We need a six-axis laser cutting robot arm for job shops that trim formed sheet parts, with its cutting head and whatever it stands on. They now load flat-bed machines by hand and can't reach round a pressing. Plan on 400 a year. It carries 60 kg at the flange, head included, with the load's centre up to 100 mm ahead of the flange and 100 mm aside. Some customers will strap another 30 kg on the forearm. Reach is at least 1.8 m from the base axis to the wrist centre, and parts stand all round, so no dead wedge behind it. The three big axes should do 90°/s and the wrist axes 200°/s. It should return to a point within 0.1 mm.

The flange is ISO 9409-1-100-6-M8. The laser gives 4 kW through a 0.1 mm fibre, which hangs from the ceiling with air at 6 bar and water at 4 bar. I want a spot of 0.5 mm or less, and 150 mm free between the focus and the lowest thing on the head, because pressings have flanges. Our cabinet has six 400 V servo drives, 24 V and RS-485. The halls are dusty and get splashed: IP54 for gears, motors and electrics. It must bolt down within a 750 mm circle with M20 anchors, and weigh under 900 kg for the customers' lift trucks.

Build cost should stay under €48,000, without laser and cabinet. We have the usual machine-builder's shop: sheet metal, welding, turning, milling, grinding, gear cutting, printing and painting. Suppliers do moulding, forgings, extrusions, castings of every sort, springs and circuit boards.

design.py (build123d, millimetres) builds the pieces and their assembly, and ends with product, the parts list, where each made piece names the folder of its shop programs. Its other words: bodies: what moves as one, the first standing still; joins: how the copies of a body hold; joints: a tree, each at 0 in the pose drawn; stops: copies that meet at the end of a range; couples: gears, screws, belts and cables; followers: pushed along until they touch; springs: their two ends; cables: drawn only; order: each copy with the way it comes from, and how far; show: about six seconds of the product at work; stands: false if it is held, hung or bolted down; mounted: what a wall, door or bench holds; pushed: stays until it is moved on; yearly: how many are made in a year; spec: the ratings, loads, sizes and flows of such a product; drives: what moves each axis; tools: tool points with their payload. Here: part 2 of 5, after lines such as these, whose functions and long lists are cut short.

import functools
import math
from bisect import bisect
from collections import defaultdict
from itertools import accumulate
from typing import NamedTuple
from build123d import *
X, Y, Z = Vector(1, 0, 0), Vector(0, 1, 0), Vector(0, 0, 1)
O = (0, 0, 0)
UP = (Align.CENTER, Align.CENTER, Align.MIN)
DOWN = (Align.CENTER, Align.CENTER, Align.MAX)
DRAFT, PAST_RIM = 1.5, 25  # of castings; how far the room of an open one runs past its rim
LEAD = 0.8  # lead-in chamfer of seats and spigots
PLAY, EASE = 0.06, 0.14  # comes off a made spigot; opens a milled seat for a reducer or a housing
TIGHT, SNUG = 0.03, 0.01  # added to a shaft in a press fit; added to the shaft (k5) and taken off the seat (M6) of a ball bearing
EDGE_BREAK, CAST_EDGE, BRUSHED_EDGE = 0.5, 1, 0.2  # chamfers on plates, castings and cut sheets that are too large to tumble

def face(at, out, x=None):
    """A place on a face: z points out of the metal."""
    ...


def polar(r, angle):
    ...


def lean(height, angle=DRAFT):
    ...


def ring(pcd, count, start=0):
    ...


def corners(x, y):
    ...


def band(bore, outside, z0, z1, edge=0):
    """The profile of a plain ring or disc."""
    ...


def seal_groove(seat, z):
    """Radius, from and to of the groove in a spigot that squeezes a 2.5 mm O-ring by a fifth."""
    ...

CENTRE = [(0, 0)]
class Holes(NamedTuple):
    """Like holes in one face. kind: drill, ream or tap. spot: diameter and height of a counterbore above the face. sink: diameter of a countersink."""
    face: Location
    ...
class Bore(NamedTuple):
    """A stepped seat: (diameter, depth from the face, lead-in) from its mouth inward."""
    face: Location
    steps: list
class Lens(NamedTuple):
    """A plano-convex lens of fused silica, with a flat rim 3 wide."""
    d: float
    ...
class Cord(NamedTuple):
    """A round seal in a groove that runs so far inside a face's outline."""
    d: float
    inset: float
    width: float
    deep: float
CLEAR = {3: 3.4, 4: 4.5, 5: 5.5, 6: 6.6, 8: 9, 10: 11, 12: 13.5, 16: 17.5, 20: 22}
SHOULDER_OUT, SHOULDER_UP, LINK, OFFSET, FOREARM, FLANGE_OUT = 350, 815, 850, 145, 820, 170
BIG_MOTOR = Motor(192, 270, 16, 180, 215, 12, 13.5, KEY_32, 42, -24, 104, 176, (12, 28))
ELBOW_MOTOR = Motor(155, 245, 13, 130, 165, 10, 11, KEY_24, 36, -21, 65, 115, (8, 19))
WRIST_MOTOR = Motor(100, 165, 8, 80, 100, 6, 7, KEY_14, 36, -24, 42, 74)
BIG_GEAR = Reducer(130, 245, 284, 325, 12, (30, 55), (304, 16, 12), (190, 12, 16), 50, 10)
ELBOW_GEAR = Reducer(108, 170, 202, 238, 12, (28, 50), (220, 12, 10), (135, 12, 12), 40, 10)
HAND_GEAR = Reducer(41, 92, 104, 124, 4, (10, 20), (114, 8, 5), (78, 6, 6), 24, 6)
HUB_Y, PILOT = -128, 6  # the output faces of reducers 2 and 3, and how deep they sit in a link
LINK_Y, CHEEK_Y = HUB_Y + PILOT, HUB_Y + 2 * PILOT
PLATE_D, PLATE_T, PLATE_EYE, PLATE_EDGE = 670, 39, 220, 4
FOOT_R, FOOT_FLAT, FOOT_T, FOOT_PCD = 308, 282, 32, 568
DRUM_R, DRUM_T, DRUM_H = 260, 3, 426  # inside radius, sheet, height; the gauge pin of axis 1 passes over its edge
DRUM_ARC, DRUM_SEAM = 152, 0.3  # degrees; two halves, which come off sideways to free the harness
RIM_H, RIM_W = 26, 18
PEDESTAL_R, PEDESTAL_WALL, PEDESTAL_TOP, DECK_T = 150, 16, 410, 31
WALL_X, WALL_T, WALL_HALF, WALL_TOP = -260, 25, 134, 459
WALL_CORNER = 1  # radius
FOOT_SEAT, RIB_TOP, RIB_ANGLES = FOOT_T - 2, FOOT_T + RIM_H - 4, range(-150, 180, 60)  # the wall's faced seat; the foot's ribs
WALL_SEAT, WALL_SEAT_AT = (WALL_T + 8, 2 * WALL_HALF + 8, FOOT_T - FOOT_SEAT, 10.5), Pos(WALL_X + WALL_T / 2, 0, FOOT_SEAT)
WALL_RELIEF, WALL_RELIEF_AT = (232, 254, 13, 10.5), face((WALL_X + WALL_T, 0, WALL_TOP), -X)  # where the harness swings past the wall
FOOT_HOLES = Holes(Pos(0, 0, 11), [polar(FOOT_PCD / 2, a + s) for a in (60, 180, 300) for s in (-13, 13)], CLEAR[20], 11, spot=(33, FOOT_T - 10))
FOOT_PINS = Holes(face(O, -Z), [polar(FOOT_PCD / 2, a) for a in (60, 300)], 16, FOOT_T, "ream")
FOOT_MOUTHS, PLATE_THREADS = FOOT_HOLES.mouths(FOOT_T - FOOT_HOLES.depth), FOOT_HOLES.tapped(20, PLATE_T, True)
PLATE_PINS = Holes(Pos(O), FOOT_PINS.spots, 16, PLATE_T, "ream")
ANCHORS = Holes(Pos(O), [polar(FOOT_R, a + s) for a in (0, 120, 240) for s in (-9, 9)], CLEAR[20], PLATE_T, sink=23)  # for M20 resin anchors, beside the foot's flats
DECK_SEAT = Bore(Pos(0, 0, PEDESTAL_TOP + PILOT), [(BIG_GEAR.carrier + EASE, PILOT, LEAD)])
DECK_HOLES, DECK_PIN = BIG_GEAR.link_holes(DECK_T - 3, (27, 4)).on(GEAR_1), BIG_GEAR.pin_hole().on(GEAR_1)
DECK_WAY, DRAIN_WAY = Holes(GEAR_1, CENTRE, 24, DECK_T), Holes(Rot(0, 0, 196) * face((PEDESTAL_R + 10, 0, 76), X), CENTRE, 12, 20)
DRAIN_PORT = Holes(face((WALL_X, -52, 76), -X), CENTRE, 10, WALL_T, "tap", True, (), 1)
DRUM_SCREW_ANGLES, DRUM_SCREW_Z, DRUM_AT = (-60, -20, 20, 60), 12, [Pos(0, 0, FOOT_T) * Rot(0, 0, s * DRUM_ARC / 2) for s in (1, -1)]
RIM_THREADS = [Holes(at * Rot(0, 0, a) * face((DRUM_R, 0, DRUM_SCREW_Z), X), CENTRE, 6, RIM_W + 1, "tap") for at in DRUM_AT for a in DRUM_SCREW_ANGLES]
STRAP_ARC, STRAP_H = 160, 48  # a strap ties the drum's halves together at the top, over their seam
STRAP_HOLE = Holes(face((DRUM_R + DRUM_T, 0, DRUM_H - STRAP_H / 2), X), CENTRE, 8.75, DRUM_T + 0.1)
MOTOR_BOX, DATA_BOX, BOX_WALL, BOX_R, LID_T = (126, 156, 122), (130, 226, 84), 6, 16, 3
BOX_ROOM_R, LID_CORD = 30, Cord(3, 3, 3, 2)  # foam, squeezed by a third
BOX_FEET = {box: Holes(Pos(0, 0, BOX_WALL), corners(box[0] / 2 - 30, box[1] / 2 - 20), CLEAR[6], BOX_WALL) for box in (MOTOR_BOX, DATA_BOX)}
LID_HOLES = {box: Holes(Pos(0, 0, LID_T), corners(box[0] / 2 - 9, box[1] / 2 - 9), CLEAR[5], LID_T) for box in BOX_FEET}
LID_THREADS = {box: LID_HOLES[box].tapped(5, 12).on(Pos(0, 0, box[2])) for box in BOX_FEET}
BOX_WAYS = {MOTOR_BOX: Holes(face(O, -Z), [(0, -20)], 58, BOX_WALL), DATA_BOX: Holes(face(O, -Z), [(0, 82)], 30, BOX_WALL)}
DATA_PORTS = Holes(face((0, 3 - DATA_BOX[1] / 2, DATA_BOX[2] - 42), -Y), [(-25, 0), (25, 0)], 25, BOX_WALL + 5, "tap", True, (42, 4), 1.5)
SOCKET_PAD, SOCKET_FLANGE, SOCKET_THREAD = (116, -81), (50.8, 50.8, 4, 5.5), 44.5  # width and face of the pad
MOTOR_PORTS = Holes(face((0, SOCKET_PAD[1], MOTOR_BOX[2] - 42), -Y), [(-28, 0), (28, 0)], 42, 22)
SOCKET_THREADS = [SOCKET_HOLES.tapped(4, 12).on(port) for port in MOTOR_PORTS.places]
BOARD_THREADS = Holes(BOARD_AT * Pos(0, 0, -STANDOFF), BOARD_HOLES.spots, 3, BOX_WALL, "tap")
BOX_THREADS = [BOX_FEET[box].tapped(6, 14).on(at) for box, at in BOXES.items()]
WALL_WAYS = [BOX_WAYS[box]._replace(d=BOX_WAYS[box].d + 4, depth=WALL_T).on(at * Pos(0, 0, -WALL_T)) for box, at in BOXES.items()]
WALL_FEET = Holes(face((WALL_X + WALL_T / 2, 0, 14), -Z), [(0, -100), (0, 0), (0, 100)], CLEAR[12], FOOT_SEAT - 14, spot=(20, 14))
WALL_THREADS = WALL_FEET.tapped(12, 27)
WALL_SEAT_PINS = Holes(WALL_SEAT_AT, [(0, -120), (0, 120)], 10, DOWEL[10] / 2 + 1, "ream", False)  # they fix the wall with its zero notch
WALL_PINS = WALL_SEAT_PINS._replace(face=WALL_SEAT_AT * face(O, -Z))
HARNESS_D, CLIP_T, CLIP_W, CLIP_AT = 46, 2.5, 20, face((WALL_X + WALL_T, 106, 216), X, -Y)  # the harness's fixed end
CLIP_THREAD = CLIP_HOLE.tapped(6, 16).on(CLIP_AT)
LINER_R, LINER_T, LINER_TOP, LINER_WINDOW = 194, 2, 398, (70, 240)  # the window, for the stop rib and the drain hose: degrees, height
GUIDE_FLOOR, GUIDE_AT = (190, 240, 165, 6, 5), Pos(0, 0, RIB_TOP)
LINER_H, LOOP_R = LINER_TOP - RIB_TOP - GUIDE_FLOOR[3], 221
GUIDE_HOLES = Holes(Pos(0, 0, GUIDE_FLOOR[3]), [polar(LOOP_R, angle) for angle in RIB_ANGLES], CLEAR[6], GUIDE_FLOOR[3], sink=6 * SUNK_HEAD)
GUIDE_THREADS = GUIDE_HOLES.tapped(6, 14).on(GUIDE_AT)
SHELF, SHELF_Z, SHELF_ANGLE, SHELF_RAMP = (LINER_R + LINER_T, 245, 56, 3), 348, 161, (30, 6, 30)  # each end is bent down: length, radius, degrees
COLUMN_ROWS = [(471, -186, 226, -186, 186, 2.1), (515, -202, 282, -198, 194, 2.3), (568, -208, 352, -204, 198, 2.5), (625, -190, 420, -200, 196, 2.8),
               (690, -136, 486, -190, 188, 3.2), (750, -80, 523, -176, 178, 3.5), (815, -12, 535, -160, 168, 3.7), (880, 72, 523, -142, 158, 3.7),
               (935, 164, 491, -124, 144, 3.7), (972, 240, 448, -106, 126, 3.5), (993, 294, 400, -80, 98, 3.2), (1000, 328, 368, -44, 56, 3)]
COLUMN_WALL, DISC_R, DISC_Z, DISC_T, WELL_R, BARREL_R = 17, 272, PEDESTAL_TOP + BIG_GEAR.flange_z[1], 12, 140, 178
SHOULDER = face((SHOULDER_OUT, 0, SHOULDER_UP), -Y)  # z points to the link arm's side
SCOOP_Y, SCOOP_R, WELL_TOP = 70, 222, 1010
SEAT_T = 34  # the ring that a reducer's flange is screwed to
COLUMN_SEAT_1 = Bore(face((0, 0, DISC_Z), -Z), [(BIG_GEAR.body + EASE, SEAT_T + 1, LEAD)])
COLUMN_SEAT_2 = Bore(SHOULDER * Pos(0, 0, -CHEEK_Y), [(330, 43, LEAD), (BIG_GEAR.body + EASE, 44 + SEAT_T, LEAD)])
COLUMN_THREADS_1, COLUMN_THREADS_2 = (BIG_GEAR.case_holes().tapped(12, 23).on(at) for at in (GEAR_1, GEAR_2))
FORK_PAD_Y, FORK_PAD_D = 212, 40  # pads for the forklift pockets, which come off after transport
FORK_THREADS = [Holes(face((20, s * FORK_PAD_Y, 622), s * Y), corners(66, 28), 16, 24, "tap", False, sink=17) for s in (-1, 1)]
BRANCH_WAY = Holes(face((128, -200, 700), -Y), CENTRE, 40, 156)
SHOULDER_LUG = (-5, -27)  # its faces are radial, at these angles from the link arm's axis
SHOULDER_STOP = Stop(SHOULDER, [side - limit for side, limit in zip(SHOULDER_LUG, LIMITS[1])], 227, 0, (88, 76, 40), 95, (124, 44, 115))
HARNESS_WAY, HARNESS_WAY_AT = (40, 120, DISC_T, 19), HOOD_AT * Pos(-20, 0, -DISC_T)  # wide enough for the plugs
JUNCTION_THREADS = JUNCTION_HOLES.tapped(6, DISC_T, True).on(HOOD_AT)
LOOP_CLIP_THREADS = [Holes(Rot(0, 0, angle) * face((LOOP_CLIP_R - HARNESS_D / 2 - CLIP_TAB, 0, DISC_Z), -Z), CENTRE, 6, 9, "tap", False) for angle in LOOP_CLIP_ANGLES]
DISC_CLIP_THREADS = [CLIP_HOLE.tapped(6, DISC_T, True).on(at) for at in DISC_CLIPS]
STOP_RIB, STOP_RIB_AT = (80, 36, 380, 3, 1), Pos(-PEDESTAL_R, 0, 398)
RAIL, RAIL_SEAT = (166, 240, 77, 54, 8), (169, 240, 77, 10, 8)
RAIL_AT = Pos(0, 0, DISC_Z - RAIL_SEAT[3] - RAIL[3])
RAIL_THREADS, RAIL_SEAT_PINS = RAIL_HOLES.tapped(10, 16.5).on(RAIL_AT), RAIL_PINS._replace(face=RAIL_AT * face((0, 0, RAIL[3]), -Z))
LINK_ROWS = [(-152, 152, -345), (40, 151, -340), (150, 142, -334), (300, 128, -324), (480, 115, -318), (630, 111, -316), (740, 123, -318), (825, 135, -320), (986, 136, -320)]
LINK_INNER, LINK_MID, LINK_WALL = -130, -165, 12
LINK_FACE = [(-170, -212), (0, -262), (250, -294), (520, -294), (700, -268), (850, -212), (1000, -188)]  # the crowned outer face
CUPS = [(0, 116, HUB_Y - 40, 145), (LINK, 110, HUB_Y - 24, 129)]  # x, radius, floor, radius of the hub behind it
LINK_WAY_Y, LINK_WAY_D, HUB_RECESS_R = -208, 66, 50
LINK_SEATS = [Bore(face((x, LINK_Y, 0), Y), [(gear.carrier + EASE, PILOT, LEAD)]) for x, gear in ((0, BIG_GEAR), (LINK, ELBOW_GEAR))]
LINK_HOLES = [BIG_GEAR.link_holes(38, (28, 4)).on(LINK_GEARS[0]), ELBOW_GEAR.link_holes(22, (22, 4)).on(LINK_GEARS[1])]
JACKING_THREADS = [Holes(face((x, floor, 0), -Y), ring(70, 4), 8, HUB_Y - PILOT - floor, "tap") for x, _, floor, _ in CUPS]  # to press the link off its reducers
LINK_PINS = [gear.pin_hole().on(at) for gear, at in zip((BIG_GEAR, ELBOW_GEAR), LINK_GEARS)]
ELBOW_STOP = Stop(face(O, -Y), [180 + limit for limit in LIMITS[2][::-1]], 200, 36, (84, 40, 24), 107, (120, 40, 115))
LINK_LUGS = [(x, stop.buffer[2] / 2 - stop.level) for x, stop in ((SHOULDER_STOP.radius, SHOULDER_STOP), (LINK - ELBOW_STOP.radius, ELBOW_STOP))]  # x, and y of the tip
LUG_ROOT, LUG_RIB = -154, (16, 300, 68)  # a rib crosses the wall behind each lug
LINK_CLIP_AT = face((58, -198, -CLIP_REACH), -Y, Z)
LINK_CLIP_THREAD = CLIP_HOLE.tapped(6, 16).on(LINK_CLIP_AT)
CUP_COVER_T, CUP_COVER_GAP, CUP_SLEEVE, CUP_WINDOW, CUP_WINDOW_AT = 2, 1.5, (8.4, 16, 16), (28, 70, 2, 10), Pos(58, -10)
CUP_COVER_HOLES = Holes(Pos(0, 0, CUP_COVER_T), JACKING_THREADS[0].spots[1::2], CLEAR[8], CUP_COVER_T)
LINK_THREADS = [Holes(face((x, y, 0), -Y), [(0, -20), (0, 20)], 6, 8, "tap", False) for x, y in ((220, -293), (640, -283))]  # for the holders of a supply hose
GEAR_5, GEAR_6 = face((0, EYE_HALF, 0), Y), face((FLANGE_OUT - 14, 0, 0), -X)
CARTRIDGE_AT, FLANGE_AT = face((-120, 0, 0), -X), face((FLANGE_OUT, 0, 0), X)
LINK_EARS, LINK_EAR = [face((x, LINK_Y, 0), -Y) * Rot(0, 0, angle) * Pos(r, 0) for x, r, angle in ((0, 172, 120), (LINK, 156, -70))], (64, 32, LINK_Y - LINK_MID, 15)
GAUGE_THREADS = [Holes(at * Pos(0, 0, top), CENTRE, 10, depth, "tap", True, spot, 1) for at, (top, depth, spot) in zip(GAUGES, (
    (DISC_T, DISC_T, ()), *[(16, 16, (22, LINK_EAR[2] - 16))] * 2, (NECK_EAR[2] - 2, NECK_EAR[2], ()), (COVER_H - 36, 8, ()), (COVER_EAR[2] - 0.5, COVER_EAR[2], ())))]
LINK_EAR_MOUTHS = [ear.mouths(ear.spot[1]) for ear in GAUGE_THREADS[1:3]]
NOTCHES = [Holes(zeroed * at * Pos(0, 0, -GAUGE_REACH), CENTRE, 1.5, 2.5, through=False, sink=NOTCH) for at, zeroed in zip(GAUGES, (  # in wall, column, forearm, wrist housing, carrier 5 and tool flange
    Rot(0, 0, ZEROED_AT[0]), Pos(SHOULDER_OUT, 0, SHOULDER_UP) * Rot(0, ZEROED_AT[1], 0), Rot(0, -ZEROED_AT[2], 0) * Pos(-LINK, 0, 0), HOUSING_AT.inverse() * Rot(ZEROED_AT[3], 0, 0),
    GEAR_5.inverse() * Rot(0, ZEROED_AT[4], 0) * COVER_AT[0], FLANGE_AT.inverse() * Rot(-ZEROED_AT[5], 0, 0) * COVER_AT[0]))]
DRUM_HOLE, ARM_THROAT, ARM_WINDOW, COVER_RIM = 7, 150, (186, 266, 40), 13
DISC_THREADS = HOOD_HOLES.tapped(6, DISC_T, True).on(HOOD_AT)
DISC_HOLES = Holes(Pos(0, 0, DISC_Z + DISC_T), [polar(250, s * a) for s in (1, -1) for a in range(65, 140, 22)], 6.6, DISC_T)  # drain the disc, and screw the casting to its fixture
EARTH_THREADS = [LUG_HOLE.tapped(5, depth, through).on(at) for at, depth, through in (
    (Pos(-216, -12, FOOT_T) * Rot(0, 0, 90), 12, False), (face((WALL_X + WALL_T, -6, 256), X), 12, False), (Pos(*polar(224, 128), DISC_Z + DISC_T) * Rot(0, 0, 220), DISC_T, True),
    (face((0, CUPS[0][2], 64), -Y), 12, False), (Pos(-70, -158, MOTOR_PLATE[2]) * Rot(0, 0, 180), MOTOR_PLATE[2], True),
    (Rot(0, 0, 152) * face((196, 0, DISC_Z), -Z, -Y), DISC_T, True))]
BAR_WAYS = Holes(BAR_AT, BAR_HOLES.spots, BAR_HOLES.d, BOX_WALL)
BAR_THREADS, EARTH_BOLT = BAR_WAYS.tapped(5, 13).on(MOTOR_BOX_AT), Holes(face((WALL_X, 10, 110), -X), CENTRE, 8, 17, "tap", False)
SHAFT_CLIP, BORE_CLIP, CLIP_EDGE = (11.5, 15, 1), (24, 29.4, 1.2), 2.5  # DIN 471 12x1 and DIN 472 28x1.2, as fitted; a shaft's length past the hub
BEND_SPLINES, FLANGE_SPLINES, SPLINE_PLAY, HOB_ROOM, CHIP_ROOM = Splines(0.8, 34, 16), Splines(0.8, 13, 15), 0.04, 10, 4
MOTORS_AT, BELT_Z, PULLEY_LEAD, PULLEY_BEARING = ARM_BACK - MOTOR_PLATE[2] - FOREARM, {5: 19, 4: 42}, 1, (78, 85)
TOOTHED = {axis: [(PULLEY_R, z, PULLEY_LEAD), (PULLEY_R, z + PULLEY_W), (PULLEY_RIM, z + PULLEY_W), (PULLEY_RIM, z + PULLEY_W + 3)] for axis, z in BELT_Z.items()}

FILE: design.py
SHAFT_PULLEYS = {5: [(14, BELT_Z[5], 0.5), *TOOTHED[5], (19.5, 38), (19.5, PULLEY_BEARING[0], 1), (15 - SNUG / 2, PULLEY_BEARING[0], 0.5), (15 - SNUG / 2, 59), (14, 59)],
                 4: [(20, BELT_Z[4], 0.5), *TOOTHED[4], (29, 61), (29, 105), (26, 105), (26, 107), (22.5, 107, 0.5), (22.5, PULLEY_BEARING[1]), (21 - SNUG / 2, PULLEY_BEARING[1], 0.5),
                     (21 - SNUG / 2, PULLEY_BEARING[0]), (20, PULLEY_BEARING[0])]}
ROLL_RECESS = (24.6, PULLEY_BEARING[1], PULLEY_BEARING[1] + CHIP_ROOM)  # the keyway ends here, short of the bearing's seat
PULLEY_LOCK, ROLL_PULLEY_LOCK = Holes(face((-15, 0, 11), -X), CENTRE, 4, 8.5, "tap"), Holes(face((0, 29, 96), Y), CENTRE, 4, 7, "tap")
# A set screw locks the bend shaft's pulley too; it goes in through a hole in the roll shaft's pulley
BEND_LOCK_Z = 69
BEND_PULLEY_LOCK, BEND_LOCK_WAY = Holes(face((0, 19.5, BEND_LOCK_Z), Y), CENTRE, 4, 5, "tap"), Holes(face((0, 29, BEND_LOCK_Z), Y), CENTRE, CLEAR[4], 10)
# The coupling is pinned on the flange shaft, whose far end floats on its splines. Like the motors' pulleys, it slides over its motor's key, and a set screw locks it
COUPLING_LOCK = Holes(face((-13, 0, 24), -X), CENTRE, 4, 6.5, "tap")
COUPLING, COUPLING_PIN = [(7, 8, 0.5), (13, 8, 0.5), (13, 58, 0.5), (8, 58, 0.5), (8, 37), (7, 37)], Holes(face((0, 13, 48), Y), CENTRE, 4, 26, "ream")
SHAFT_PIN = Holes(face((0, 9, MOTORS_AT + COUPLING_PIN.face.position.Z), Y), CENTRE, 4, 18, "ream")

# Motor flanges of axes 1 to 3
FLANGE_T, FLANGE_SPIGOT, FLANGE_SCREW, FLANGE_PLUG_R = {BIG_GEAR: 40, ELBOW_GEAR: 34}, 9, {BIG_GEAR: 8, ELBOW_GEAR: 6}, {BIG_GEAR: 110, ELBOW_GEAR: 84}
MOTOR_OF, SEAL_W, SEAL_WALL, CORD = {BIG_GEAR: BIG_MOTOR, ELBOW_GEAR: ELBOW_MOTOR}, 8, 9, 3
SEAL_LEAD = (2, 6)  # the cone that leads a sun pinion's hub into the seal's lip (DIN 3760): radial and axial size
PINION_WASHER = {BIG_GEAR: (12.7, 18, 1.5), ELBOW_GEAR: (8.7, 13, 1)}  # bonded seals under the pinions' screws keep the oil out of the keyways
FLANGE_HOLES = {g: Holes(Pos(0, 0, t), ring((g.carrier + g.body) // 2, 8, 22.5), CLEAR[FLANGE_SCREW[g]], t) for g, t in FLANGE_T.items()}
FLANGE_THREADS = {g: MOTOR_OF[g].holes.tapped(MOTOR_OF[g].screw, 22).on(Pos(0, 0, t)) for g, t in FLANGE_T.items()}
FLANGE_PLUGS = {g: Holes(Pos(0, 0, t), ring(2 * FLANGE_PLUG_R[g], 2, 90), 10, 12, "tap", False, (), 1) for g, t in FLANGE_T.items()}
FLANGE_OILWAYS = {BIG_GEAR: [Holes(*FLANGE_PLUGS[BIG_GEAR][:2], 6, FLANGE_T[BIG_GEAR] + FLANGE_SPIGOT)],  # those of the elbow slant inward, to stay inside the O-ring
                  ELBOW_GEAR: [Holes(Rot(0, 0, a) * Pos(FLANGE_PLUG_R[ELBOW_GEAR] - 1, 0, FLANGE_T[ELBOW_GEAR] - 12) * Rot(0, 10, 0), CENTRE, 4, 33) for a in (90, 270)]}
FLANGE_GROOVE = {g: ((g.carrier + 1) / 2 - 0.8 * CORD, -6.5, -2.5) for g in FLANGE_T}  # radius, from, to

# Tool flange: ISO 9409-1-100-6-M8.
TOOL_FLANGE = [(20, -17, 0.5), (30 - PLAY / 2, -17, 0.5), (30 - PLAY / 2, -14), (62.5, -14, 1), (62.5, 0, 1), (31.5, 0, LEAD), (31.5, -7), (20, -7)]
TOOL_FLANGE_HOLES = HAND_GEAR.link_holes(7, (11, 7)).on(FLANGE_AT.inverse() * GEAR_6)
TOOL_HOLES = Holes(Pos(0, 0, 5), ring(100, 6), CLEAR[8], 5, spot=(14, 9))
TOOL_THREADS, TOOL_PIN = TOOL_HOLES.tapped(8, 14, True), Holes(Pos(O), [(0, 50)], 8, 8, "ream", False)
TOOL_FLANGE_PIN = Holes(face((0, 0, -14), -Z), HAND_GEAR.pin_hole().spots, HAND_GEAR.dowel, 14, "ream").on(FLANGE_AT.inverse() * GEAR_6)

RELIEFS = {20: (8.9, -3, 0), 30: (13.9, -3, 0), 36: (16.9, -2, 1)}  # thread reliefs: radius, from, to

# ---------------------------------------------------------------- laser head; the origin is the flange's centre, x right, y toward the wrist, z up

HEAD_AT = face((FLANGE_OUT, 0, 0), Y, -Z)
ADAPTER = [(12, -6, 0.5), (31.5 - PLAY / 2, -6, LEAD), (31.5 - PLAY / 2, 0), (62.5, 0, 1), (62.5, 14, 1), (20 - PLAY / 2, 14), (20 - PLAY / 2, 18, LEAD), (12, 18, 0.5)]
ADAPTER_PIN = Holes(Pos(0, 0, 14), TOOL_PIN.spots, 8, 14, "ream")
BRACKET_AT, BRACKET_T = face((0, -14, 0), -Y), 12
SHELL = [(-35, 52), (-35, -138), (78, -138), (78, -22), (36, 52)]  # the blue cover's outline
SHELL_DEPTH, SHELL_WALL = 86, 3
BRACKET = [(-172, 52), (-172, -68), (-35, -68), *SHELL[1:]]
BRACKET_SEAT = Bore(face(O, -Z), [(40, BRACKET_T + 0.5, LEAD)])
BRACKET_HOLES = Holes(Pos(0, 0, 7), ring(72, 4, 45), CLEAR[6], 7, spot=(11, 5))
BRACKET_PIN = Holes(face(O, -Z), [(-50, 0)], TOOL_PIN.d, BRACKET_T, "ream")  # the tool flange's diamond pin runs on through the adapter
ADAPTER_THREADS = BRACKET_HOLES.tapped(6, 14, True).on(FLANGE_AT.inverse() * HEAD_AT * BRACKET_AT)
OPTIC, OPTIC_AT = (138, 124, 122), Pos(-104, -88, -8)
COOLER, TURRET = (70, 70, 120), (70, 60, 72)
COOLER_AT, TURRET_AT = (OPTIC_AT * Pos(-OPTIC[0] / 2 - x, 0, 0) for x in (COOLER[0] / 2, COOLER[0] + TURRET[0] / 2))
OPTIC_HOLES = Holes(face((-104, -8, 7), -Z), corners(56, 48), CLEAR[6], 5, spot=(11, 7))
OPTIC_THREADS = OPTIC_HOLES.tapped(6, 14).on(OPTIC_AT.inverse() * BRACKET_AT)
BRACKET_PINS = Holes(face((-104, -8, 0), -Z), [(-40, 48), (40, -48)], 6, BRACKET_T, "ream")
OPTIC_PINS = Holes(face((0, OPTIC[1] / 2, 0), Y), BRACKET_PINS.spots, 6, 9, "ream", False)
SHELL_HOLES = Holes(Pos(0, 0, 8), [(-23, -126), (66, -126), (64, -24), (0, 41)], CLEAR[4], 8, spot=(10, SHELL_DEPTH))
SHELL_THREADS = SHELL_HOLES.tapped(4, BRACKET_T, True).on(Pos(0, 0, BRACKET_T))
SENSOR, SENSOR_AT = (76, 52, 30), Pos(22, -82, BRACKET_T)  # the monitor, which shuts the laser off when the window is fouled
SENSOR_HOLES = Holes(Pos(0, 0, SENSOR[2]), [(-31, 0), (31, 0)], CLEAR[4], SENSOR[2])
SENSOR_THREADS = SENSOR_HOLES.tapped(4, BRACKET_T, True).on(SENSOR_AT)

# The beam runs down the collimator, across the cooler between two mirrors, and down through the barrel. The head cuts from afar, without a nozzle:
# a 0.1 mm fibre gives a 0.45 mm spot 326 mm under the window holder, some 210 mm below the jet's hose
SILICA, COLLIMATING_LENS, FOCUS_LENS, WINDOW = 1.45, Lens(36, 5, 100), Lens(50, 5, 450), (50, 3)
BEAM_D, MIRROR = 28.5, (5, 36, 30)
HOLDER = [(0, -23), (20 - PLAY / 2, -23, LEAD), (20 - PLAY / 2, 30), (28, 30), (28, 35, 0.5), (0, 35)]
HOLDER_FLAT, MIRROR_SLOT = 24, MIRROR[2] + 0.2
KEEPER = (3.2, 9, 0.8)  # two washers hold each mirror in its slot, where it is bedded in silicone
KEEPER_HOLES = Holes(face((KEEPER[2], 0, 0), X), [(0, -18.3), (0, 18.3)], CLEAR[3], KEEPER[2])
KEEPER_THREADS = KEEPER_HOLES.tapped(3, 7)
HOLDER_WAY = Holes(Rot(0, 0, 135) * face((20, 0, 0), X), CENTRE, 14, 22)  # lets the light that passes the mirror into the trap
HOLDER_HOLES, HOLDER_PIN = Holes(Pos(0, 0, 35), ring(48, 2), CLEAR[3], 5), Holes(Pos(0, 0, 35), [(0, 24)], 3, 5, "ream")
TURRET_HOLDER_AT, OPTIC_HOLDER_AT = face(O, Y, X + Z), face(O, Y, -X - Z)
HOLDER_THREADS = HOLDER_HOLES.tapped(3, 7).on(TURRET_HOLDER_AT)
TURRET_PIN, OPTIC_PIN = (Holes(at * Pos(0, 0, 30), HOLDER_PIN.spots, 3, 6, "ream", False) for at in (TURRET_HOLDER_AT, OPTIC_HOLDER_AT))  # they set the mirrors at 45 degrees
TURRET_SEAT, OPTIC_SEAT = Bore(face((0, TURRET[1] / 2, 0), Y), [(40, 54, 0.5)]), Bore(face((0, OPTIC[1] / 2, 0), Y), [(60, 32, LEAD), (40, 86, 0.5)])
TURRET_THREADS = [Holes(face((0, 0, s * TURRET[2] / 2), s * Z), CENTRE, d, 14, "tap", False, (), 1.5) for s, d in ((1, 36), (-1, 30))]  # six turns: as strong as the tubes' walls
TURRET_WAYS = [Holes(Pos(0, 0, TURRET[2] / 2), CENTRE, BEAM_D, TURRET[2]), Holes(face((TURRET[0] / 2, 0, 0), X), CENTRE, BEAM_D, 26, through=False)]
TURRET_HOLES = Holes(face((6 - TURRET[0] / 2, 0, 0), -X), corners(23, 28), CLEAR[5], TURRET[0] - 6, spot=(10, 6))
COOLER_THREADS = TURRET_HOLES.tapped(5, 13).on(COOLER_AT.inverse() * TURRET_AT)
COOLER_HOLES = Holes(face((6 - COOLER[0] / 2, 0, 0), -X), corners(24, 51), CLEAR[5], COOLER[0] - 6, spot=(10, 6))
COOLER_WAY = Holes(face((-COOLER[0] / 2, 0, 0), -X), CENTRE, BEAM_D, COOLER[0])
WATER_PORTS = [Holes(face((6, s * COOLER[1] / 2, 32), s * Y), CENTRE, 10, 10, "tap", False, (), 1) for s in (1, -1)]
WATER_WAY = Holes(WATER_PORTS[0].face, CENTRE, 6, COOLER[1])
OPTIC_SIDE = [COOLER_HOLES.tapped(5, 13).on(OPTIC_AT.inverse() * COOLER_AT), Holes(face((-OPTIC[0] / 2, 0, 0), -X), CENTRE, BEAM_D, 60, through=False)]
OPTIC_EYE = Holes(face((0, -OPTIC[1] / 2, 8), -Y), CENTRE, 20, 26, "tap", False, (), 1.5)  # to look at the mirror; a metal cap shuts the light in
EYE_WAY = Holes(OPTIC_EYE.face, CENTRE, 18.5, 42, through=False)
EYE_CAP = [(0, -24), (10, -24, 1), (10, 0), (17, 0), (17, 4, 1), (0, 4)]
EYE_CAP_PINS = Holes(Pos(0, 0, 4), ring(24, 2), 3, 3, through=False)  # for a pin spanner
BARREL_AT = face((0, 0, -OPTIC[2] / 2), -Z)
BARREL_SEAT = Bore(BARREL_AT, [(60, 5, LEAD), (32, 52, 0)])
FOCUS_SEAT = 16  # the lens lies on this shoulder, and stays there when the window is changed
BARREL_L = 78
BARREL = [(25, -4, LEAD), (30 - PLAY / 2, -4, LEAD), (30 - PLAY / 2, 0), (61, 0, 1), (61, BARREL_L, 2), (19, BARREL_L, 0.5), (19, FOCUS_SEAT), (25, FOCUS_SEAT)]
BARREL_HOLES = Holes(Pos(0, 0, 48), ring(100, 4, 45), CLEAR[6], 48, spot=(11, 30))
BARREL_THREADS = BARREL_HOLES.tapped(6, 14).on(BARREL_AT)
FOCUS_SPACER = band(44, 49.8, 0, 14, 0.3)
CONE_AT = Pos(0, 0, BARREL_L)
CONE = [(20, 0, 0.5), (57, 0, 1), (57, 44), (44, 58), (20, 58, 0.5)]
CONE_HOLES = Holes(Pos(0, 0, 40), corners(35, 15), CLEAR[5], 40, spot=(10, 18))
CONE_THREADS = CONE_HOLES.tapped(5, 12).on(CONE_AT)
# The window lies in a drawer, which slides in under an O-ring that a groove of the barrel keeps. Two set screws then enter its dimples,
# lock it and lift it against the barrel, so that the glass squeezes the ring by a fifth
DRAWER, DRAWER_MID, DRAWER_AT, DRAWER_LIFT = (57.8, 95, 10, 8), -18.5, face((0, 0, 10), -Z), 1
DRAWER_SLOT = (58, 120, DRAWER[2] + DRAWER_LIFT, 7)
DRAWER_SLOT_AT = Pos(0, (DRAWER_SLOT[1] - DRAWER_SLOT[0]) / 2)
DRAWER_SEAT = Bore(Pos(0, 0, DRAWER[2]), [(WINDOW[0], WINDOW[1] + 0.25, 0.3), (42, DRAWER[2] + 0.5, 0)])
DRAWER_JACKS = Holes(Pos(0, 0, 23), ring(62, 2, 45), 5, 23 - DRAWER_SLOT[2], "tap", spot=(7, 35))
DRAWER_DIMPLES = Holes(face(O, -Z), DRAWER_JACKS.spots, 5.5, 0.5, through=False)
WINDOW_CORD, WINDOW_CORD_R = Cord(2.5, 0, 3, 1.75), 22.8  # the ring is stretched a little on the groove's inner wall
# The sensor looks from the clean side at the middle of the glass, out of the beam and its reflection, and sees the light that dirt scatters
WINDOW_SIGHT, WINDOW_SENSOR_H, WINDOW_SENSOR_NOSE = 55, 18, 39  # degrees from the beam; lengths outside and inside
WINDOW_PORT = Holes(CONE_AT * Rot(180 - WINDOW_SIGHT, 0, 0) * Pos(0, 0, 66), CENTRE, 10, 10, "tap", False, (18, 16), 1)
WINDOW_WAY = Holes(WINDOW_PORT.face, CENTRE, 9, 48)
LENS_SEAT = 10
# Water runs through the fibre's receiver, round the collimating lens, and through the cooler block, which carries the mirror block and the trap.
# The tube's collar clamps a jacket on the mirror block; the jacket's bore is stepped, so that neither O-ring passes a port
JACKET_R, JACKET_H, JACKET_BORES, WATER_GROOVE = 34, 44, (46, 50), (21.5, 15, 29)
JACKET_SEALS = [seal_groove(d, z) for d, z in zip(JACKET_BORES, (7, 38))]
LOW_LAND, HIGH_LAND = (d / 2 for d in JACKET_BORES)
JACKET = [(LOW_LAND, 0, 1.5), (JACKET_R, 0, 1), (JACKET_R, JACKET_H, 0.5), (HIGH_LAND, JACKET_H, 1.5), (HIGH_LAND, 14), (LOW_LAND, 14, 1.5)]
JACKET_PORTS = [Holes(face((0, s * (JACKET_R - 1), 22), s * Y), CENTRE, 10, 8.6, "tap", True, (16, 1.5), 1) for s in (1, -1)]
COLLIMATOR = [(BEAM_D / 2, -12, 0.5), (18, -12, 1), (18, 1), (LOW_LAND - PLAY / 2, 1, LEAD), (LOW_LAND - PLAY / 2, 32), (HIGH_LAND - PLAY / 2, 32, LEAD), (HIGH_LAND - PLAY / 2, JACKET_H),
              (JACKET_R, JACKET_H, 0.5), (JACKET_R, 52, 3), (19.25, 52, LEAD), (19.25, 28), (18.5, 28), (18.5, 17), (18, 17), (18, LENS_SEAT), (15.5, LENS_SEAT), (15.5, 6), (BEAM_D / 2, 6)]
RING_THREAD, FOCUS_THREAD = Holes(Pos(0, 0, 28), CENTRE, 38, 9, "tap", False, (), 1), Holes(Pos(0, 0, 52), CENTRE, 40, 21, "tap", False, (), 1.5)
LENS_RING = [(15, 0, 0.3), (19, 0), (19, 12, 0.6), (15, 12, 0.3)]  # passes 0.15 rad, and clips under 4 W of a 4 kW beam of 80 mrad
LENS_RING_NOSE, LENS_RING_PINS = (17.75, 0, 6), Holes(Pos(0, 0, 12), ring(33.5, 2), 1.5, 3, through=False)  # for a pin spanner
# The socket is screwed in or out by up to 2 mm and locked by its nut, which moves the focus by 40 mm either way.
SOCKET_L, PLUG_SEAT, PLUG_L = 41, 34.5, 217
SOCKET, SOCKET_RELIEF, LOCK_NUT = [(12, 0, 0.5), (20, 0, 1), (20, 31), (30, 31, 0.5), (30, SOCKET_L, 1), (12, SOCKET_L, LEAD)], (18.9, 28, 31), (29, 9)
RECEIVER = [(9, -4), (12 - PLAY / 2, -4, 0.5), (12 - PLAY / 2, 0), (30, 0), (30, 5, 0.5), (20, 5), (20, 38), (22, 38, 1), (22, 63, 2), (13, 63, LEAD), (13, PLUG_SEAT), (9, PLUG_SEAT)]
RECEIVER_CHANNEL, RECEIVER_BOSS = band(22, 35, 14, 32), 18
RECEIVER_PORTS = [Holes(face((0, s * 26, 22), s * Y), CENTRE, 10, 10, "tap", True, (), 1) for s in (1, -1)]
RECEIVER_HOLES = Holes(Pos(0, 0, 5), ring(52, 4, 45), CLEAR[3], 5)
RECEIVER_THREADS = RECEIVER_HOLES.tapped(3, 10, True).on(Pos(0, 0, SOCKET_L))
BAYONET, BAYONET_TURN = (3, 32, 18), 60  # the plug's cross pin: diameter, length, height
FIBRE_END = LENS_SEAT + COLLIMATING_LENS.rim + COLLIMATING_LENS.back_focus
TRAP = [(11, -12, 0.5), (15, -12, 1), (15, 0), (34, 0, 1), (34, 142, 4), (0, 142), (0, 70), (11, 70)]

# The jet that blows spatter away from the window.
JET_RAIL, JET_RAIL_AT = (36, 164, 16), COOLER_AT * face((-16, -COOLER[1] / 2, -94), -Y)
JET_RAIL_HOLES = Holes(Pos(0, 0, 10), [(0, 56), (0, 74)], CLEAR[5], 10, spot=(10, 6))
JET_RAIL_THREADS = JET_RAIL_HOLES.tapped(5, 11).on(COOLER_AT.inverse() * JET_RAIL_AT)
JET_STUD_THREAD, JET_STUD_L = Holes(face((0, -JET_RAIL[1] / 2, 8), -Y), CENTRE, 8, 14, "tap", False), 20
JET, JET_TURN = (36, 16, 34), 20
JET_THREADS = [Holes(Pos(0, 0, JET[2] / 2), CENTRE, 8, 12, "tap", False), Holes(face((0, 0, -JET[2] / 2), -Z), CENTRE, 10, 10, "tap", False, (), 1)]
JET_WAY = Holes(face((JET[0] / 2, 0, -7), X), CENTRE, 3, 16)
BLOCK_R = 4
SHELL_WAYS = [Holes(face((-35, -100, 15), -X), CENTRE, 7, 4), Holes(face((20, 52, 15), Y), CENTRE, 10, 4)]
POWER_D, RESOLVER_D, EARTH_D = {BIG_MOTOR: 12, ELBOW_MOTOR: 11, WRIST_MOTOR: 9}, 6, 4
ARM_LEADS = [(*lane, d) for lane, d in zip(ring(25, 8, 160), (d for m in (ELBOW_MOTOR, *[WRIST_MOTOR] * 3) for d in (POWER_D[m], RESOLVER_D)))]  # x, y, diameter
ARM_EARTH = (*polar(1, 340), EARTH_D)


# ---------------------------------------------------------------- features

def drill(*patterns):
    """Cuts holes into the part that is being built."""
    for h in patterns:
        with Locations(*h.places):
            Cylinder(h.d / 2, h.depth, align=DOWN, mode=Mode.SUBTRACT)
            if h.kind != "drill" and not h.through:
                Cylinder(pilot_drill(h) / 2, pilot_depth(h), align=DOWN, mode=Mode.SUBTRACT)
            if h.spot:
                Cylinder(h.spot[0] / 2, h.spot[1], align=UP, mode=Mode.SUBTRACT)
            if h.sink:
                Cone(0, h.sink / 2, h.sink / 2, align=DOWN, mode=Mode.SUBTRACT)


def pilot_drill(h):
    return {"drill": h.d, "ream": h.d - 0.2}.get(h.kind) or round(h.d - h.pitch + 0.001, 1)


def pilot_depth(h):
    return h.depth + (0 if h.through or h.kind == "drill" else 1 if h.kind == "ream" else 2 * h.pitch)


def chamfered(profile):
    """A closed profile of (radius, z) or (radius, z, chamfer), with its chamfers drawn."""
    points = []
    for before, here, after in zip(profile[-1:] + profile[:-1], profile, profile[1:] + profile[:1]):
        if len(here) == 2 or not here[2]:
            points.append(here[:2])
            continue
        for other in (before, after):
            share = here[2] / math.dist(here[:2], other[:2])
            points.append((here[0] + (other[0] - here[0]) * share, here[1] + (other[1] - here[1]) * share))
    return points


def spun(profile):
    """The solid that a profile of (radius, z) sweeps about z."""
    with BuildPart() as part:
        with BuildSketch(Plane.XZ):
            Polygon(*chamfered(profile), align=None)
        revolve(axis=Axis.Z)
    return part.part


def bore(*seats):
    for seat in seats:
        profile, top = [(0, 0)], 0
        for d, depth, lead in seat.steps:
            profile += [(d / 2 + lead, -top), (d / 2, -top - lead)] if lead else [(d / 2, -top)]
            profile.append((d / 2, -depth))
            top = depth
        add(seat.face * spun(profile + [(0, -top)]), mode=Mode.SUBTRACT)


def boss(radius, height, angle=DRAFT):
    """A cast boss: its face on z = 0, widening downward."""
    return spun([(0, 0), (radius, 0), (radius + lean(height, angle), -height), (0, -height)])


def pad(length, width, height, radius=6, angle=DRAFT):
    """A cast pad with round corners: its face on z = 0, widening downward."""
    grow = lean(height, angle)
    with BuildPart() as part:
        with BuildSketch(Plane.XY.offset(-height)):
            RectangleRounded(length + 2 * grow, width + 2 * grow, radius + grow)
        extrude(amount=height, taper=angle)
    return part.part


def blend(shape, radius, mode=Mode.ADD):
    """Adds or cuts a shape, and rounds the edges where it meets the part."""
    add(shape, mode=mode)
    fillet(edges(Select.NEW), radius)


def cord_groove(outline, cord, place):
    """The groove of a seal in the face at place; outline(grow) gives that face's shape."""
    land = outline(cord.width / 2 - cord.inset) - outline(-cord.width / 2 - cord.inset)
    extrude(place * land, -cord.deep, mode=Mode.SUBTRACT)


def block(width, length, height, radius):
    """A block with round upright corners, standing on z = 0."""
    with BuildPart() as part:
        with BuildSketch():
            RectangleRounded(width, length, radius)
        extrude(amount=height)
    return part.part


def arc_block(inner, outer, half, height, radius, taper=0):
    """A piece of a ring about z with round corners, standing on z = 0; its middle lies on +x."""
    with BuildPart() as part:
        with BuildSketch() as outline:
            with BuildLine():
                near, far = (CenterArc((0, 0), r, -half, 2 * half) for r in (inner, outer))
                Line(near @ 0, far @ 0)
                Line(near @ 1, far @ 1)
            make_face()
            fillet(outline.vertices(), radius)
        extrude(amount=height, taper=taper)
    return part.part


def clip_groove(z, side):
    return SHAFT_CLIP[0] / 2, *sorted((z, z + side * (SHAFT_CLIP[2] + 0.1)))


def keyseat(key, *heights):
    for z in heights:
        add(Pos(key.floor, 0, z) * make_key(key), mode=Mode.SUBTRACT)


def keyway(key, z0, z1):
    with Locations((key.roof / 2, 0, z0)):
        Box(key.roof, key.w, z1 - z0, align=UP, mode=Mode.SUBTRACT)


# ---------------------------------------------------------------- lofted bodies

def section(x, y0, y1, z0, z1, n, mid, slope, side):
    """The outline across X at x: y0 to y1 wide at height mid, z0 to z1 high. n: 2 an ellipse, 3 full, 6 nearly square; (above, below) if they differ. Both halves lean in from mid by slope, the draft."""
    y, half, edges = (y0 + y1) / 2, (y1 - y0) / 2, []
    for high, power in zip((z1 - mid, z0 - mid), n if isinstance(n, tuple) else (n, n)):
        if abs(high) < 1e-6:
            edges.append(Edge.make_line((x, y1, mid), (x, y0, mid)))
            continue
        lean = min(slope * abs(high), 0.6 * half)
        turns = [k * math.pi / 400 for k in range(401)]
        rise = [abs(math.sin(t)) ** (2 / power) if 0 < k < 400 else 0 for k, t in enumerate(turns)]
        fine = [Vector(x, y + (half - lean * r) * math.copysign(abs(math.cos(t)) ** (2 / power), math.cos(t)), mid + high * r) for t, r in zip(turns, rise)]
        run = [0, *accumulate((b - a).length for a, b in zip(fine, fine[1:]))]
        spots = [(bisect(run, s := run[-1] * k / 12) - 1, s) for k in range(1, 12)]
        points = [fine[0], *(fine[i] + (fine[i + 1] - fine[i]) * ((s - run[i]) / (run[i + 1] - run[i])) for i, s in spots), fine[-1]]
        ways = [Vector(0, -lean, way * high).normalized() * (run[-1] / 12) for way in (1, -1)]
        edges.append(Edge.make_spline(points, ways, parameters=list(range(13)), scale=False))
    return Wire([edges[side < 0], Edge.make_line((x, y0, mid), (x, y1, mid))] if side else edges)


def rounded(s, depth, how):
    """Rows that close the end s over depth: a "dome", a barrel about "y" or "z" (which narrows at its tip, for draft), or "flat" with an edge of that radius."""
    x, y0, y1, z0, z1, n, mid = s
    y, out = (y0 + y1) / 2, []
    for f in (0.12, 0.2, 0.3, 0.4, 0.5, 0.6, 0.7, 0.8, 0.87, 0.93, 0.97, 0.99, 1):
        fy, fz = {"dome": (f, f), "y": (1, f), "z": (f, 1 - (1 - f) ** 4 * 1.3), "flat": (1, 1)}[how]
        edge = abs(depth) * (1 - f) * (how == "flat")
        out.append((x + depth * (1 - math.sqrt(1 - f * f)), y + (y0 - y) * fy + edge, y + (y1 - y) * fy - edge, mid + (z0 - mid) * fz + edge, mid + (z1 - mid) * fz - edge, n, mid))
    return out


def even(rows):
    """Rows at even steps, on curves that pass through the given ones and never overshoot them: a loft through uneven sections bulges."""
    flat = [(*r[:5], *(r[5] if isinstance(r[5], tuple) else (r[5], r[5])), r[6]) for r in rows]
    steps = [math.hypot(b[0] - a[0], max(abs(v - u) for u, v in zip(a[1:5], b[1:5]))) for a, b in zip(flat, flat[1:])]
    rates = [[(v - u) / h for u, v in zip(a, b)] for a, b, h in zip(flat, flat[1:], steps)]
    slopes = [rates[0], *([2 * p * q / (p + q) if p * q > 0 else 0 for p, q in zip(a, b)] for a, b in zip(rates, rates[1:])), rates[-1]]
    out, count = [], min(max(round(sum(steps) / 15), 20), 40)
    for i in range(count):
        s, k = i * sum(steps) / (count - 1), 0
        while k < len(steps) - 1 and s > steps[k]:
            s, k = s - steps[k], k + 1
        t, h = s / steps[k], steps[k]
        r = [(1 + 2 * t) * (1 - t) ** 2 * a + t * (1 - t) ** 2 * h * p + t * t * (3 - 2 * t) * b + t * t * (t - 1) * h * q for a, b, p, q in zip(flat[k], flat[k + 1], slopes[k], slopes[k + 1])]
        out.append((*r[:5], (r[5], r[6]), r[7]))
    return out


def laid(rows, wall, start, end, past):
    rows = [(*r[:5], r[5] if len(r) > 5 else 2.5, r[6] if len(r) > 6 else (r[3] + r[4]) / 2) for r in rows]
    if wall:
        slope = lambda k, i: (rows[min(k + 1, len(rows) - 1)][i] - rows[max(k - 1, 0)][i]) / (rows[min(k + 1, len(rows) - 1)][0] - rows[max(k - 1, 0)][0])
        rows = [(r[0], *(r[i] + wall * math.hypot(1, slope(k, i)) * (1 if i % 2 else -1) for i in range(1, 5)), *r[5:]) for k, r in enumerate(rows)]
    for way, how in ((1, start), (-1, end)):
        first, rest = (rows[0], rows[1:]) if way > 0 else (rows[-1], rows[-2::-1])
        first = (first[0] + way * (wall if how else -past * bool(wall)), *first[1:])
        rows = ((rounded(first, way * max(how[0] - wall, 1), how[1]) if how else [first]) + rest)[::way]
    return even(rows)


def body(rows, wall=0.0, start=None, end=None, side=0, past=1.0, draft=1.5, at=Plane.XY):
    """A smooth solid along X through rows (x, y0, y1, z0, z1, n, mid); n and mid may be left off; mid = z0 (a flat bottom) is for solid bodies with square or dome ends only.
    start, end: (depth, "dome", "y", "z" or "flat") closes that end inside the first or last x, round or with an edge radius, and the next row lies further in than depth; None cuts it square and leaves it open.
    With wall: the room inside, which runs past an open end. side: 1 or -1 gives only what lies above or below mid; a room then reaches 1 past it, so that a half shell is the one less the other. at: where X, Y and Z lie."""
    rows = [(*r[:6], r[6] - side * bool(wall)) for r in laid(rows, wall, start, end, past)]
    near = [(rows[max(k - 1, 0)], rows[min(k + 1, len(rows) - 1)]) for k in range(len(rows))]
    steep = [min(math.hypot(1, max(abs(b[1] - a[1]), abs(b[2] - a[2])) / (b[0] - a[0])), 4) for a, b in near]
    return Solid.make_loft([at * section(*r, math.tan(math.radians(draft)) * s, side) for r, s in zip(rows, steep)])


ALONG_Z = Plane(O, x_dir=Z, z_dir=Y)  # rows of z, x, y
ALONG_X = Plane(O, x_dir=X, z_dir=-Y)  # rows of x, z, -y


# ---------------------------------------------------------------- base

def make_floor_plate():
    with BuildPart() as part:
        Cylinder(PLATE_D / 2, PLATE_T, align=DOWN)
        chamfer(part.edges().sort_by(Axis.Z)[-1], PLATE_EDGE)
        Hole(PLATE_EYE / 2)
        drill(PLATE_THREADS, PLATE_PINS, ANCHORS)
    return part.part


def base_room():
    inner, deck = PEDESTAL_R - PEDESTAL_WALL, PEDESTAL_TOP - DECK_T
    return spun([(0, -10), (inner + lean(PEDESTAL_TOP), -10), (inner, deck, 10), (0, deck)])

def base_casting(stock=0):
    """Foot and pedestal, open below. The harness loops between pedestal and drum."""
    top, root = PEDESTAL_TOP + PILOT + stock, lean(PEDESTAL_TOP)
    with BuildPart() as part:
        with BuildSketch(Plane.XY.offset(-stock)) as foot:
            Circle(FOOT_R + lean(stock, 3))
            with PolarLocations(FOOT_FLAT + lean(stock, 3), 3):
                Rectangle(100, 400, align=(Align.MIN, Align.CENTER), mode=Mode.SUBTRACT)
            fillet(foot.vertices(), 100 + lean(stock, 3))
        extrude(amount=FOOT_T + stock, taper=3)
        fillet(part.edges().group_by(Axis.Z)[-1], 5)
        add(spun([(0, 10), (PEDESTAL_R + root + 32, 10), (PEDESTAL_R + root, FOOT_T + 10), (PEDESTAL_R, PEDESTAL_TOP), (PEDESTAL_R - lean(top - PEDESTAL_TOP, 30), top), (0, top)]))
        rim = spun([(DRUM_R - RIM_W - 0.8, FOOT_T), (DRUM_R, FOOT_T), (DRUM_R - 0.5, FOOT_T + RIM_H, 2), (DRUM_R - RIM_W, FOOT_T + RIM_H, 2)])
        add(rim - face((-DRUM_R, 0, 0), -Z) * pad(140, 2 * WALL_HALF, 80, 6, 4))
        with Locations((0, 0, RIB_TOP)), PolarLocations(200, len(RIB_ANGLES), RIB_ANGLES[0]):
            add(pad(96, 13, RIM_H, 5, 5))  # ribs
        add(STOP_RIB_AT * pad(*STOP_RIB))
        add(base_room(), mode=Mode.SUBTRACT)
    return part.part


def make_base_frame():
    with BuildPart() as part:
        add(base_casting())
        chamfer(part.faces().sort_by(Axis.Z)[0].outer_wire().edges(), CAST_EDGE)
        bore(DECK_SEAT)
        add(WALL_SEAT_AT * block(*WALL_SEAT), mode=Mode.SUBTRACT)
        drill(FOOT_HOLES, FOOT_MOUTHS, FOOT_PINS, DECK_HOLES, DECK_PIN, DECK_WAY, DRAIN_WAY, WALL_FEET, WALL_SEAT_PINS, GUIDE_THREADS, EARTH_THREADS[0], *RIM_THREADS)
    return part.part


def make_connector_wall():
    with BuildPart() as part:
        with Locations(WALL_SEAT_AT):
            Box(WALL_T, 2 * WALL_HALF, WALL_TOP - FOOT_SEAT, align=UP)
        fillet(part.edges().filter_by(Axis.X), WALL_CORNER)
        chamfer(part.faces().filter_by(Axis.X).edges(), EDGE_BREAK)
        add(WALL_RELIEF_AT * block(*WALL_RELIEF), mode=Mode.SUBTRACT)
        drill(DRAIN_PORT, EARTH_THREADS[1], EARTH_BOLT, BAR_THREADS, CLIP_THREAD, WALL_THREADS, WALL_PINS, *BOX_THREADS, *WALL_WAYS)
        drill(NOTCHES[0])
    return part.part


def rolled(radius, thickness, height, arc):
    """A sheet that is rolled about z; its middle lies on +x."""
    with BuildPart() as part:
        with BuildSketch(Plane.XZ.rotated((0, 0, -arc / 2))):
            with Locations((radius, 0)):
                Rectangle(thickness, height, align=Align.MIN)
        revolve(axis=Axis.Z, revolution_arc=arc)
    return part.part


def make_drum_half():
    with BuildPart() as part:
        add(rolled(DRUM_R, DRUM_T, DRUM_H, DRUM_ARC - DRUM_SEAM))
        chamfer(part.edges(), BRUSHED_EDGE)
        with Locations(*(Rot(0, 0, a) * face((DRUM_R, 0, DRUM_SCREW_Z), X) for a in DRUM_SCREW_ANGLES)):
            Cylinder(DRUM_HOLE / 2, 4 * DRUM_T, mode=Mode.SUBTRACT)
        drill(STRAP_HOLE)
    return part.part


def make_drum_strap():
    with BuildPart() as part:
        add(rolled(DRUM_R + DRUM_T, DRUM_T, STRAP_H, STRAP_ARC))
        chamfer(part.edges(), BRUSHED_EDGE)
        with Locations(*(Rot(0, 0, s * DRUM_ARC / 2) * face((DRUM_R + DRUM_T, 0, STRAP_H / 2), X) for s in (1, -1))):
            Cylinder(DRUM_HOLE / 2, 4 * DRUM_T, mode=Mode.SUBTRACT)
    return part.part


def make_guide_floor():
    with BuildPart() as part:
        add(arc_block(*GUIDE_FLOOR))
        drill(GUIDE_HOLES)
    return part.part


def make_guide_liner():
    """Its seam lies over the window, and is ground flush."""
    with BuildPart() as part:
        add(make_ring(2 * LINER_R, 2 * (LINER_R + LINER_T), LINER_H))
        add(Rot(0, 0, 180) * rolled(LINER_R - 1, LINER_T + 2, LINER_WINDOW[1], LINER_WINDOW[0]), mode=Mode.SUBTRACT)
    return part.part


def make_guide_shelf():
    (inner, outer, half, thickness), (length, radius, angle) = SHELF, SHELF_RAMP
    with BuildPart() as part:
        add(rolled(inner, outer - inner, thickness, 2 * half))
        with BuildSketch(Plane(Rot(0, 0, half) * face((inner, 0, -radius), X))):
            with BuildLine():
                bend = CenterArc((0, 0), radius + thickness / 2, 90, -angle)
                PolarLine(bend @ 1, length, -angle)
            trace(line_width=thickness)
        mirror(extrude(amount=outer - inner), Plane.XZ)
    return part.part


def box_outline(box, grow):
    """What runs round a box's room, inside the lid's screws."""
    with BuildSketch() as sketch:
        RectangleRounded(box[0] + 2 * grow, box[1] + 2 * grow, BOX_ROOM_R + BOX_WALL + grow)
    return sketch.sketch


def box_room(box):
    with BuildPart() as part:
        extrude(Plane.XY.offset(box[2] + PAST_RIM) * box_outline(box, lean(PAST_RIM) - BOX_WALL), BOX_WALL - box[2] - PAST_RIM, taper=DRAFT)
    return part.part


def box_casting(box, stock=0):
    """An open box with a post in each corner."""
    width, height, depth = box
    with BuildPart() as part:
        with BuildSketch(Plane.XY.offset(depth + stock)):
            RectangleRounded(width + 2 * lean(stock), height + 2 * lean(stock), BOX_R + lean(stock))
            if box is MOTOR_BOX:
                with Locations((0, SOCKET_PAD[1] + 15)):
                    RectangleRounded(SOCKET_PAD[0] + 2 * lean(stock), 40 + 2 * lean(stock), 5 + lean(stock))
        extrude(amount=-depth - 2 * stock, taper=DRAFT)
        add(box_room(box), mode=Mode.SUBTRACT)
    return part.part


def make_motor_box():
    with BuildPart() as part:
        add(box_casting(MOTOR_BOX))
        cord_groove(functools.partial(box_outline, MOTOR_BOX), LID_CORD, Pos(0, 0, MOTOR_BOX[2]))
        with Locations(MOTOR_PORTS.face):
            Box(200, 200, 10, align=UP, mode=Mode.SUBTRACT)
        drill(BOX_FEET[MOTOR_BOX], LID_THREADS[MOTOR_BOX], BOX_WAYS[MOTOR_BOX], MOTOR_PORTS, BAR_WAYS, *SOCKET_THREADS)
    return part.part


def make_data_box():
    with BuildPart() as part:
        add(box_casting(DATA_BOX))
        cord_groove(functools.partial(box_outline, DATA_BOX), LID_CORD, Pos(0, 0, DATA_BOX[2]))
        drill(BOX_FEET[DATA_BOX], LID_THREADS[DATA_BOX], BOX_WAYS[DATA_BOX], DATA_PORTS, BOARD_THREADS)
    return part.part


def lid(box):
    with BuildPart() as part:
        with BuildSketch():
            RectangleRounded(box[0], box[1], BOX_R)
        extrude(amount=LID_T)
        drill(LID_HOLES[box])
    return part.part


def make_motor_box_lid():
    return lid(MOTOR_BOX)


def make_data_box_lid():
    return lid(DATA_BOX)


# ---------------------------------------------------------------- column

def scoop(grow=0):
    """The hollow in the column's side in which the link arm swings."""
    return SHOULDER * spun([(0, SCOOP_Y - grow), (SCOOP_R + grow, SCOOP_Y - grow), (SCOOP_R + 20 + grow, -CHEEK_Y), (SCOOP_R + 80 + grow, 230), (0, 230)])


@functools.cache
def column_skin():
    with BuildPart() as part:
        add(body([(*row, 0) for row in COLUMN_ROWS], at=ALONG_Z))
        add(scoop(), mode=Mode.SUBTRACT)
        for holes in FORK_THREADS:
            for place in holes.places:
                blend(place * boss(FORK_PAD_D / 2, 70, 7), 4)
        add(SHOULDER * Pos(0, 0, -CHEEK_Y) * boss(BARREL_R, 100))
        with Locations(*SHOULDER_STOP.blocks):
            add(pad(*SHOULDER_STOP.block, 3))
        with Locations((0, 0, DISC_Z)):
            Cylinder(DISC_R, DISC_T, align=UP)
        add(RAIL_AT * Pos(0, 0, RAIL[3]) * arc_block(*RAIL_SEAT))
    return part.part


@functools.cache
def column_room():
    """The hollow, with the well of motor 1, the recess of motor 2 and the rough openings of both seats."""
    seat_y = -HUB_Y - BIG_GEAR.flange_z[1] - SEAT_T
    with BuildPart() as part:
        add(body([(*row, 0) for row in COLUMN_ROWS[:-2]], COLUMN_WALL, at=ALONG_Z))
        with Locations((0, 0, DISC_Z + SEAT_T)):
            Box(900, 900, 100, align=DOWN, mode=Mode.SUBTRACT)
        add(scoop(COLUMN_WALL + 4), mode=Mode.SUBTRACT)
        add(SHOULDER * spun(band(0, 2 * BARREL_R - 2, seat_y, 200)), mode=Mode.SUBTRACT)
        add(spun([(0, DISC_Z - 10), (BIG_GEAR.body / 2 - 4, DISC_Z - 10), (BIG_GEAR.body / 2 - 4, DISC_Z + 50), (WELL_R + 8, DISC_Z + 60), (WELL_R + 8, 600), (WELL_R, 620), (WELL_R, WELL_TOP), (0, WELL_TOP)]))
        add(SHOULDER * spun([(0, -220), (WELL_R + 6, -220), (WELL_R + 6, seat_y - 10), (BIG_GEAR.body / 2 - 4, seat_y - 5), (BIG_GEAR.body / 2 - 4, 130), (0, 130)]))
    return part.part


def make_column():
    with BuildPart() as part:
        add(column_skin())
        add(column_room(), mode=Mode.SUBTRACT)
        bore(COLUMN_SEAT_1, COLUMN_SEAT_2)
        add(HARNESS_WAY_AT * block(*HARNESS_WAY), mode=Mode.SUBTRACT)
        drill(COLUMN_THREADS_1, COLUMN_THREADS_2, BRANCH_WAY, RAIL_THREADS, RAIL_SEAT_PINS, GAUGE_THREADS[0], EARTH_THREADS[2], EARTH_THREADS[5], DISC_THREADS, DISC_HOLES, DISC_HOLES.mouths(), JUNCTION_THREADS)
        drill(*DISC_CLIP_THREADS, *LOOP_CLIP_THREADS, *FORK_THREADS, *SHOULDER_STOP.threads)
        drill(NOTCHES[1])
    return part.part


# ---------------------------------------------------------------- link arm

def link_rows(rows):
    return [(x, -half, half, -LINK_INNER, -outer, (2.6, 5), -LINK_MID) for x, half, outer in rows]


def beyond_link_face(wall=0):
    with BuildPart() as part:
        with BuildSketch():
            with BuildLine():
                crown = Spline(*((x, y + wall) for x, y in LINK_FACE))
                Polyline(crown @ 1, (LINK_FACE[-1][0], -400), (LINK_FACE[0][0], -400), crown @ 0)
            make_face()
        extrude(amount=200, both=True)
    return part.part


@functools.cache
def link_skin():
    with BuildPart() as part:
        add(body(link_rows(LINK_ROWS), start=(LINK_ROWS[0][1], "z"), end=(LINK_ROWS[-1][1], "z"), at=ALONG_X))
        blend(beyond_link_face(), 10, Mode.SUBTRACT)
        for x, _, _, hub in CUPS:
            add(face((x, LINK_Y, 0), Y) * boss(hub, 36, 3))
            add(face((x, HUB_Y - PILOT, 0), -Y) * boss(HUB_RECESS_R, 2 * PILOT, 10), mode=Mode.SUBTRACT)
        (length, _, _), (radius, tip) = SHOULDER_STOP.buffer, LINK_LUGS[0]
        sector = arc_block(radius - length / 2, radius + length / 2, (SHOULDER_LUG[0] - SHOULDER_LUG[1]) / 2, tip - LUG_ROOT, 4, -DRAFT)
        add(face((0, tip, 0), -Y) * Rot(0, 0, sum(SHOULDER_LUG) / 2) * sector)
        add(face((*LINK_LUGS[1], 0), Y) * pad(ELBOW_STOP.buffer[0], ELBOW_STOP.lug, LINK_LUGS[1][1] - LINK_INNER + 6, 4))
        for ear in LINK_EARS:
            add(ear * face(((LINK_EAR[1] - LINK_EAR[0]) / 2, 0, 0), -Z) * pad(*LINK_EAR))
    return part.part


@functools.cache
def link_room():
    """The hollow, both cups, and the harness's way from one to the other."""
    with BuildPart() as part:
        add(body(link_rows(LINK_ROWS[1:-2]), LINK_WALL, at=ALONG_X))
        add(beyond_link_face(LINK_WALL), mode=Mode.SUBTRACT)
        for x, radius, _, _ in CUPS:
            add(face((x, 0, 0), -Y) * spun(band(0, 2 * radius + 36, 100, 400)), mode=Mode.SUBTRACT)
        with Locations(*(face((x, LINK_INNER, 0), Y) for x, _ in LINK_LUGS)):
            Box(*LUG_RIB, mode=Mode.SUBTRACT)
        add(face((0, LINK_WAY_Y, 0), X) * spun(band(0, LINK_WAY_D, 0, LINK)))
        for x, radius, floor, _ in CUPS:
            add(face((x, floor, 0), -Y) * spun([(0, 0), (radius, 0, 5), (radius + lean(150), 150), (0, 150)]))
        add(LINK_CLIP_AT * Pos(12, 0) * pad(48, CLIP_W + 2, 32, 8), mode=Mode.SUBTRACT)
    return part.part


def make_link_arm():
    with BuildPart() as part:
        add(link_skin())
        add(link_room(), mode=Mode.SUBTRACT)
        bore(*LINK_SEATS)
        drill(*LINK_HOLES, *LINK_PINS, *JACKING_THREADS, *LINK_THREADS, *GAUGE_THREADS[1:3], LINK_CLIP_THREAD, EARTH_THREADS[3])
        for ear in GAUGE_THREADS[1:3]:
            with Locations(ear.face):  # the well ends in its drill's point
                Cone(0, ear.spot[0] / 2, 0.3 * ear.spot[0], align=DOWN, mode=Mode.SUBTRACT)
        drill(*LINK_EAR_MOUTHS)
    return part.part


def cup_cover(cup):
    return turned(band(0, 2 * (cup[1] - CUP_COVER_GAP), 0, CUP_COVER_T), CUP_COVER_HOLES)


def make_shoulder_cover():
    with BuildPart() as part:
        add(cup_cover(CUPS[0]))
        add(CUP_WINDOW_AT * block(*CUP_WINDOW), mode=Mode.SUBTRACT)
    return part.part


def make_elbow_cover():
    return cup_cover(CUPS[1])
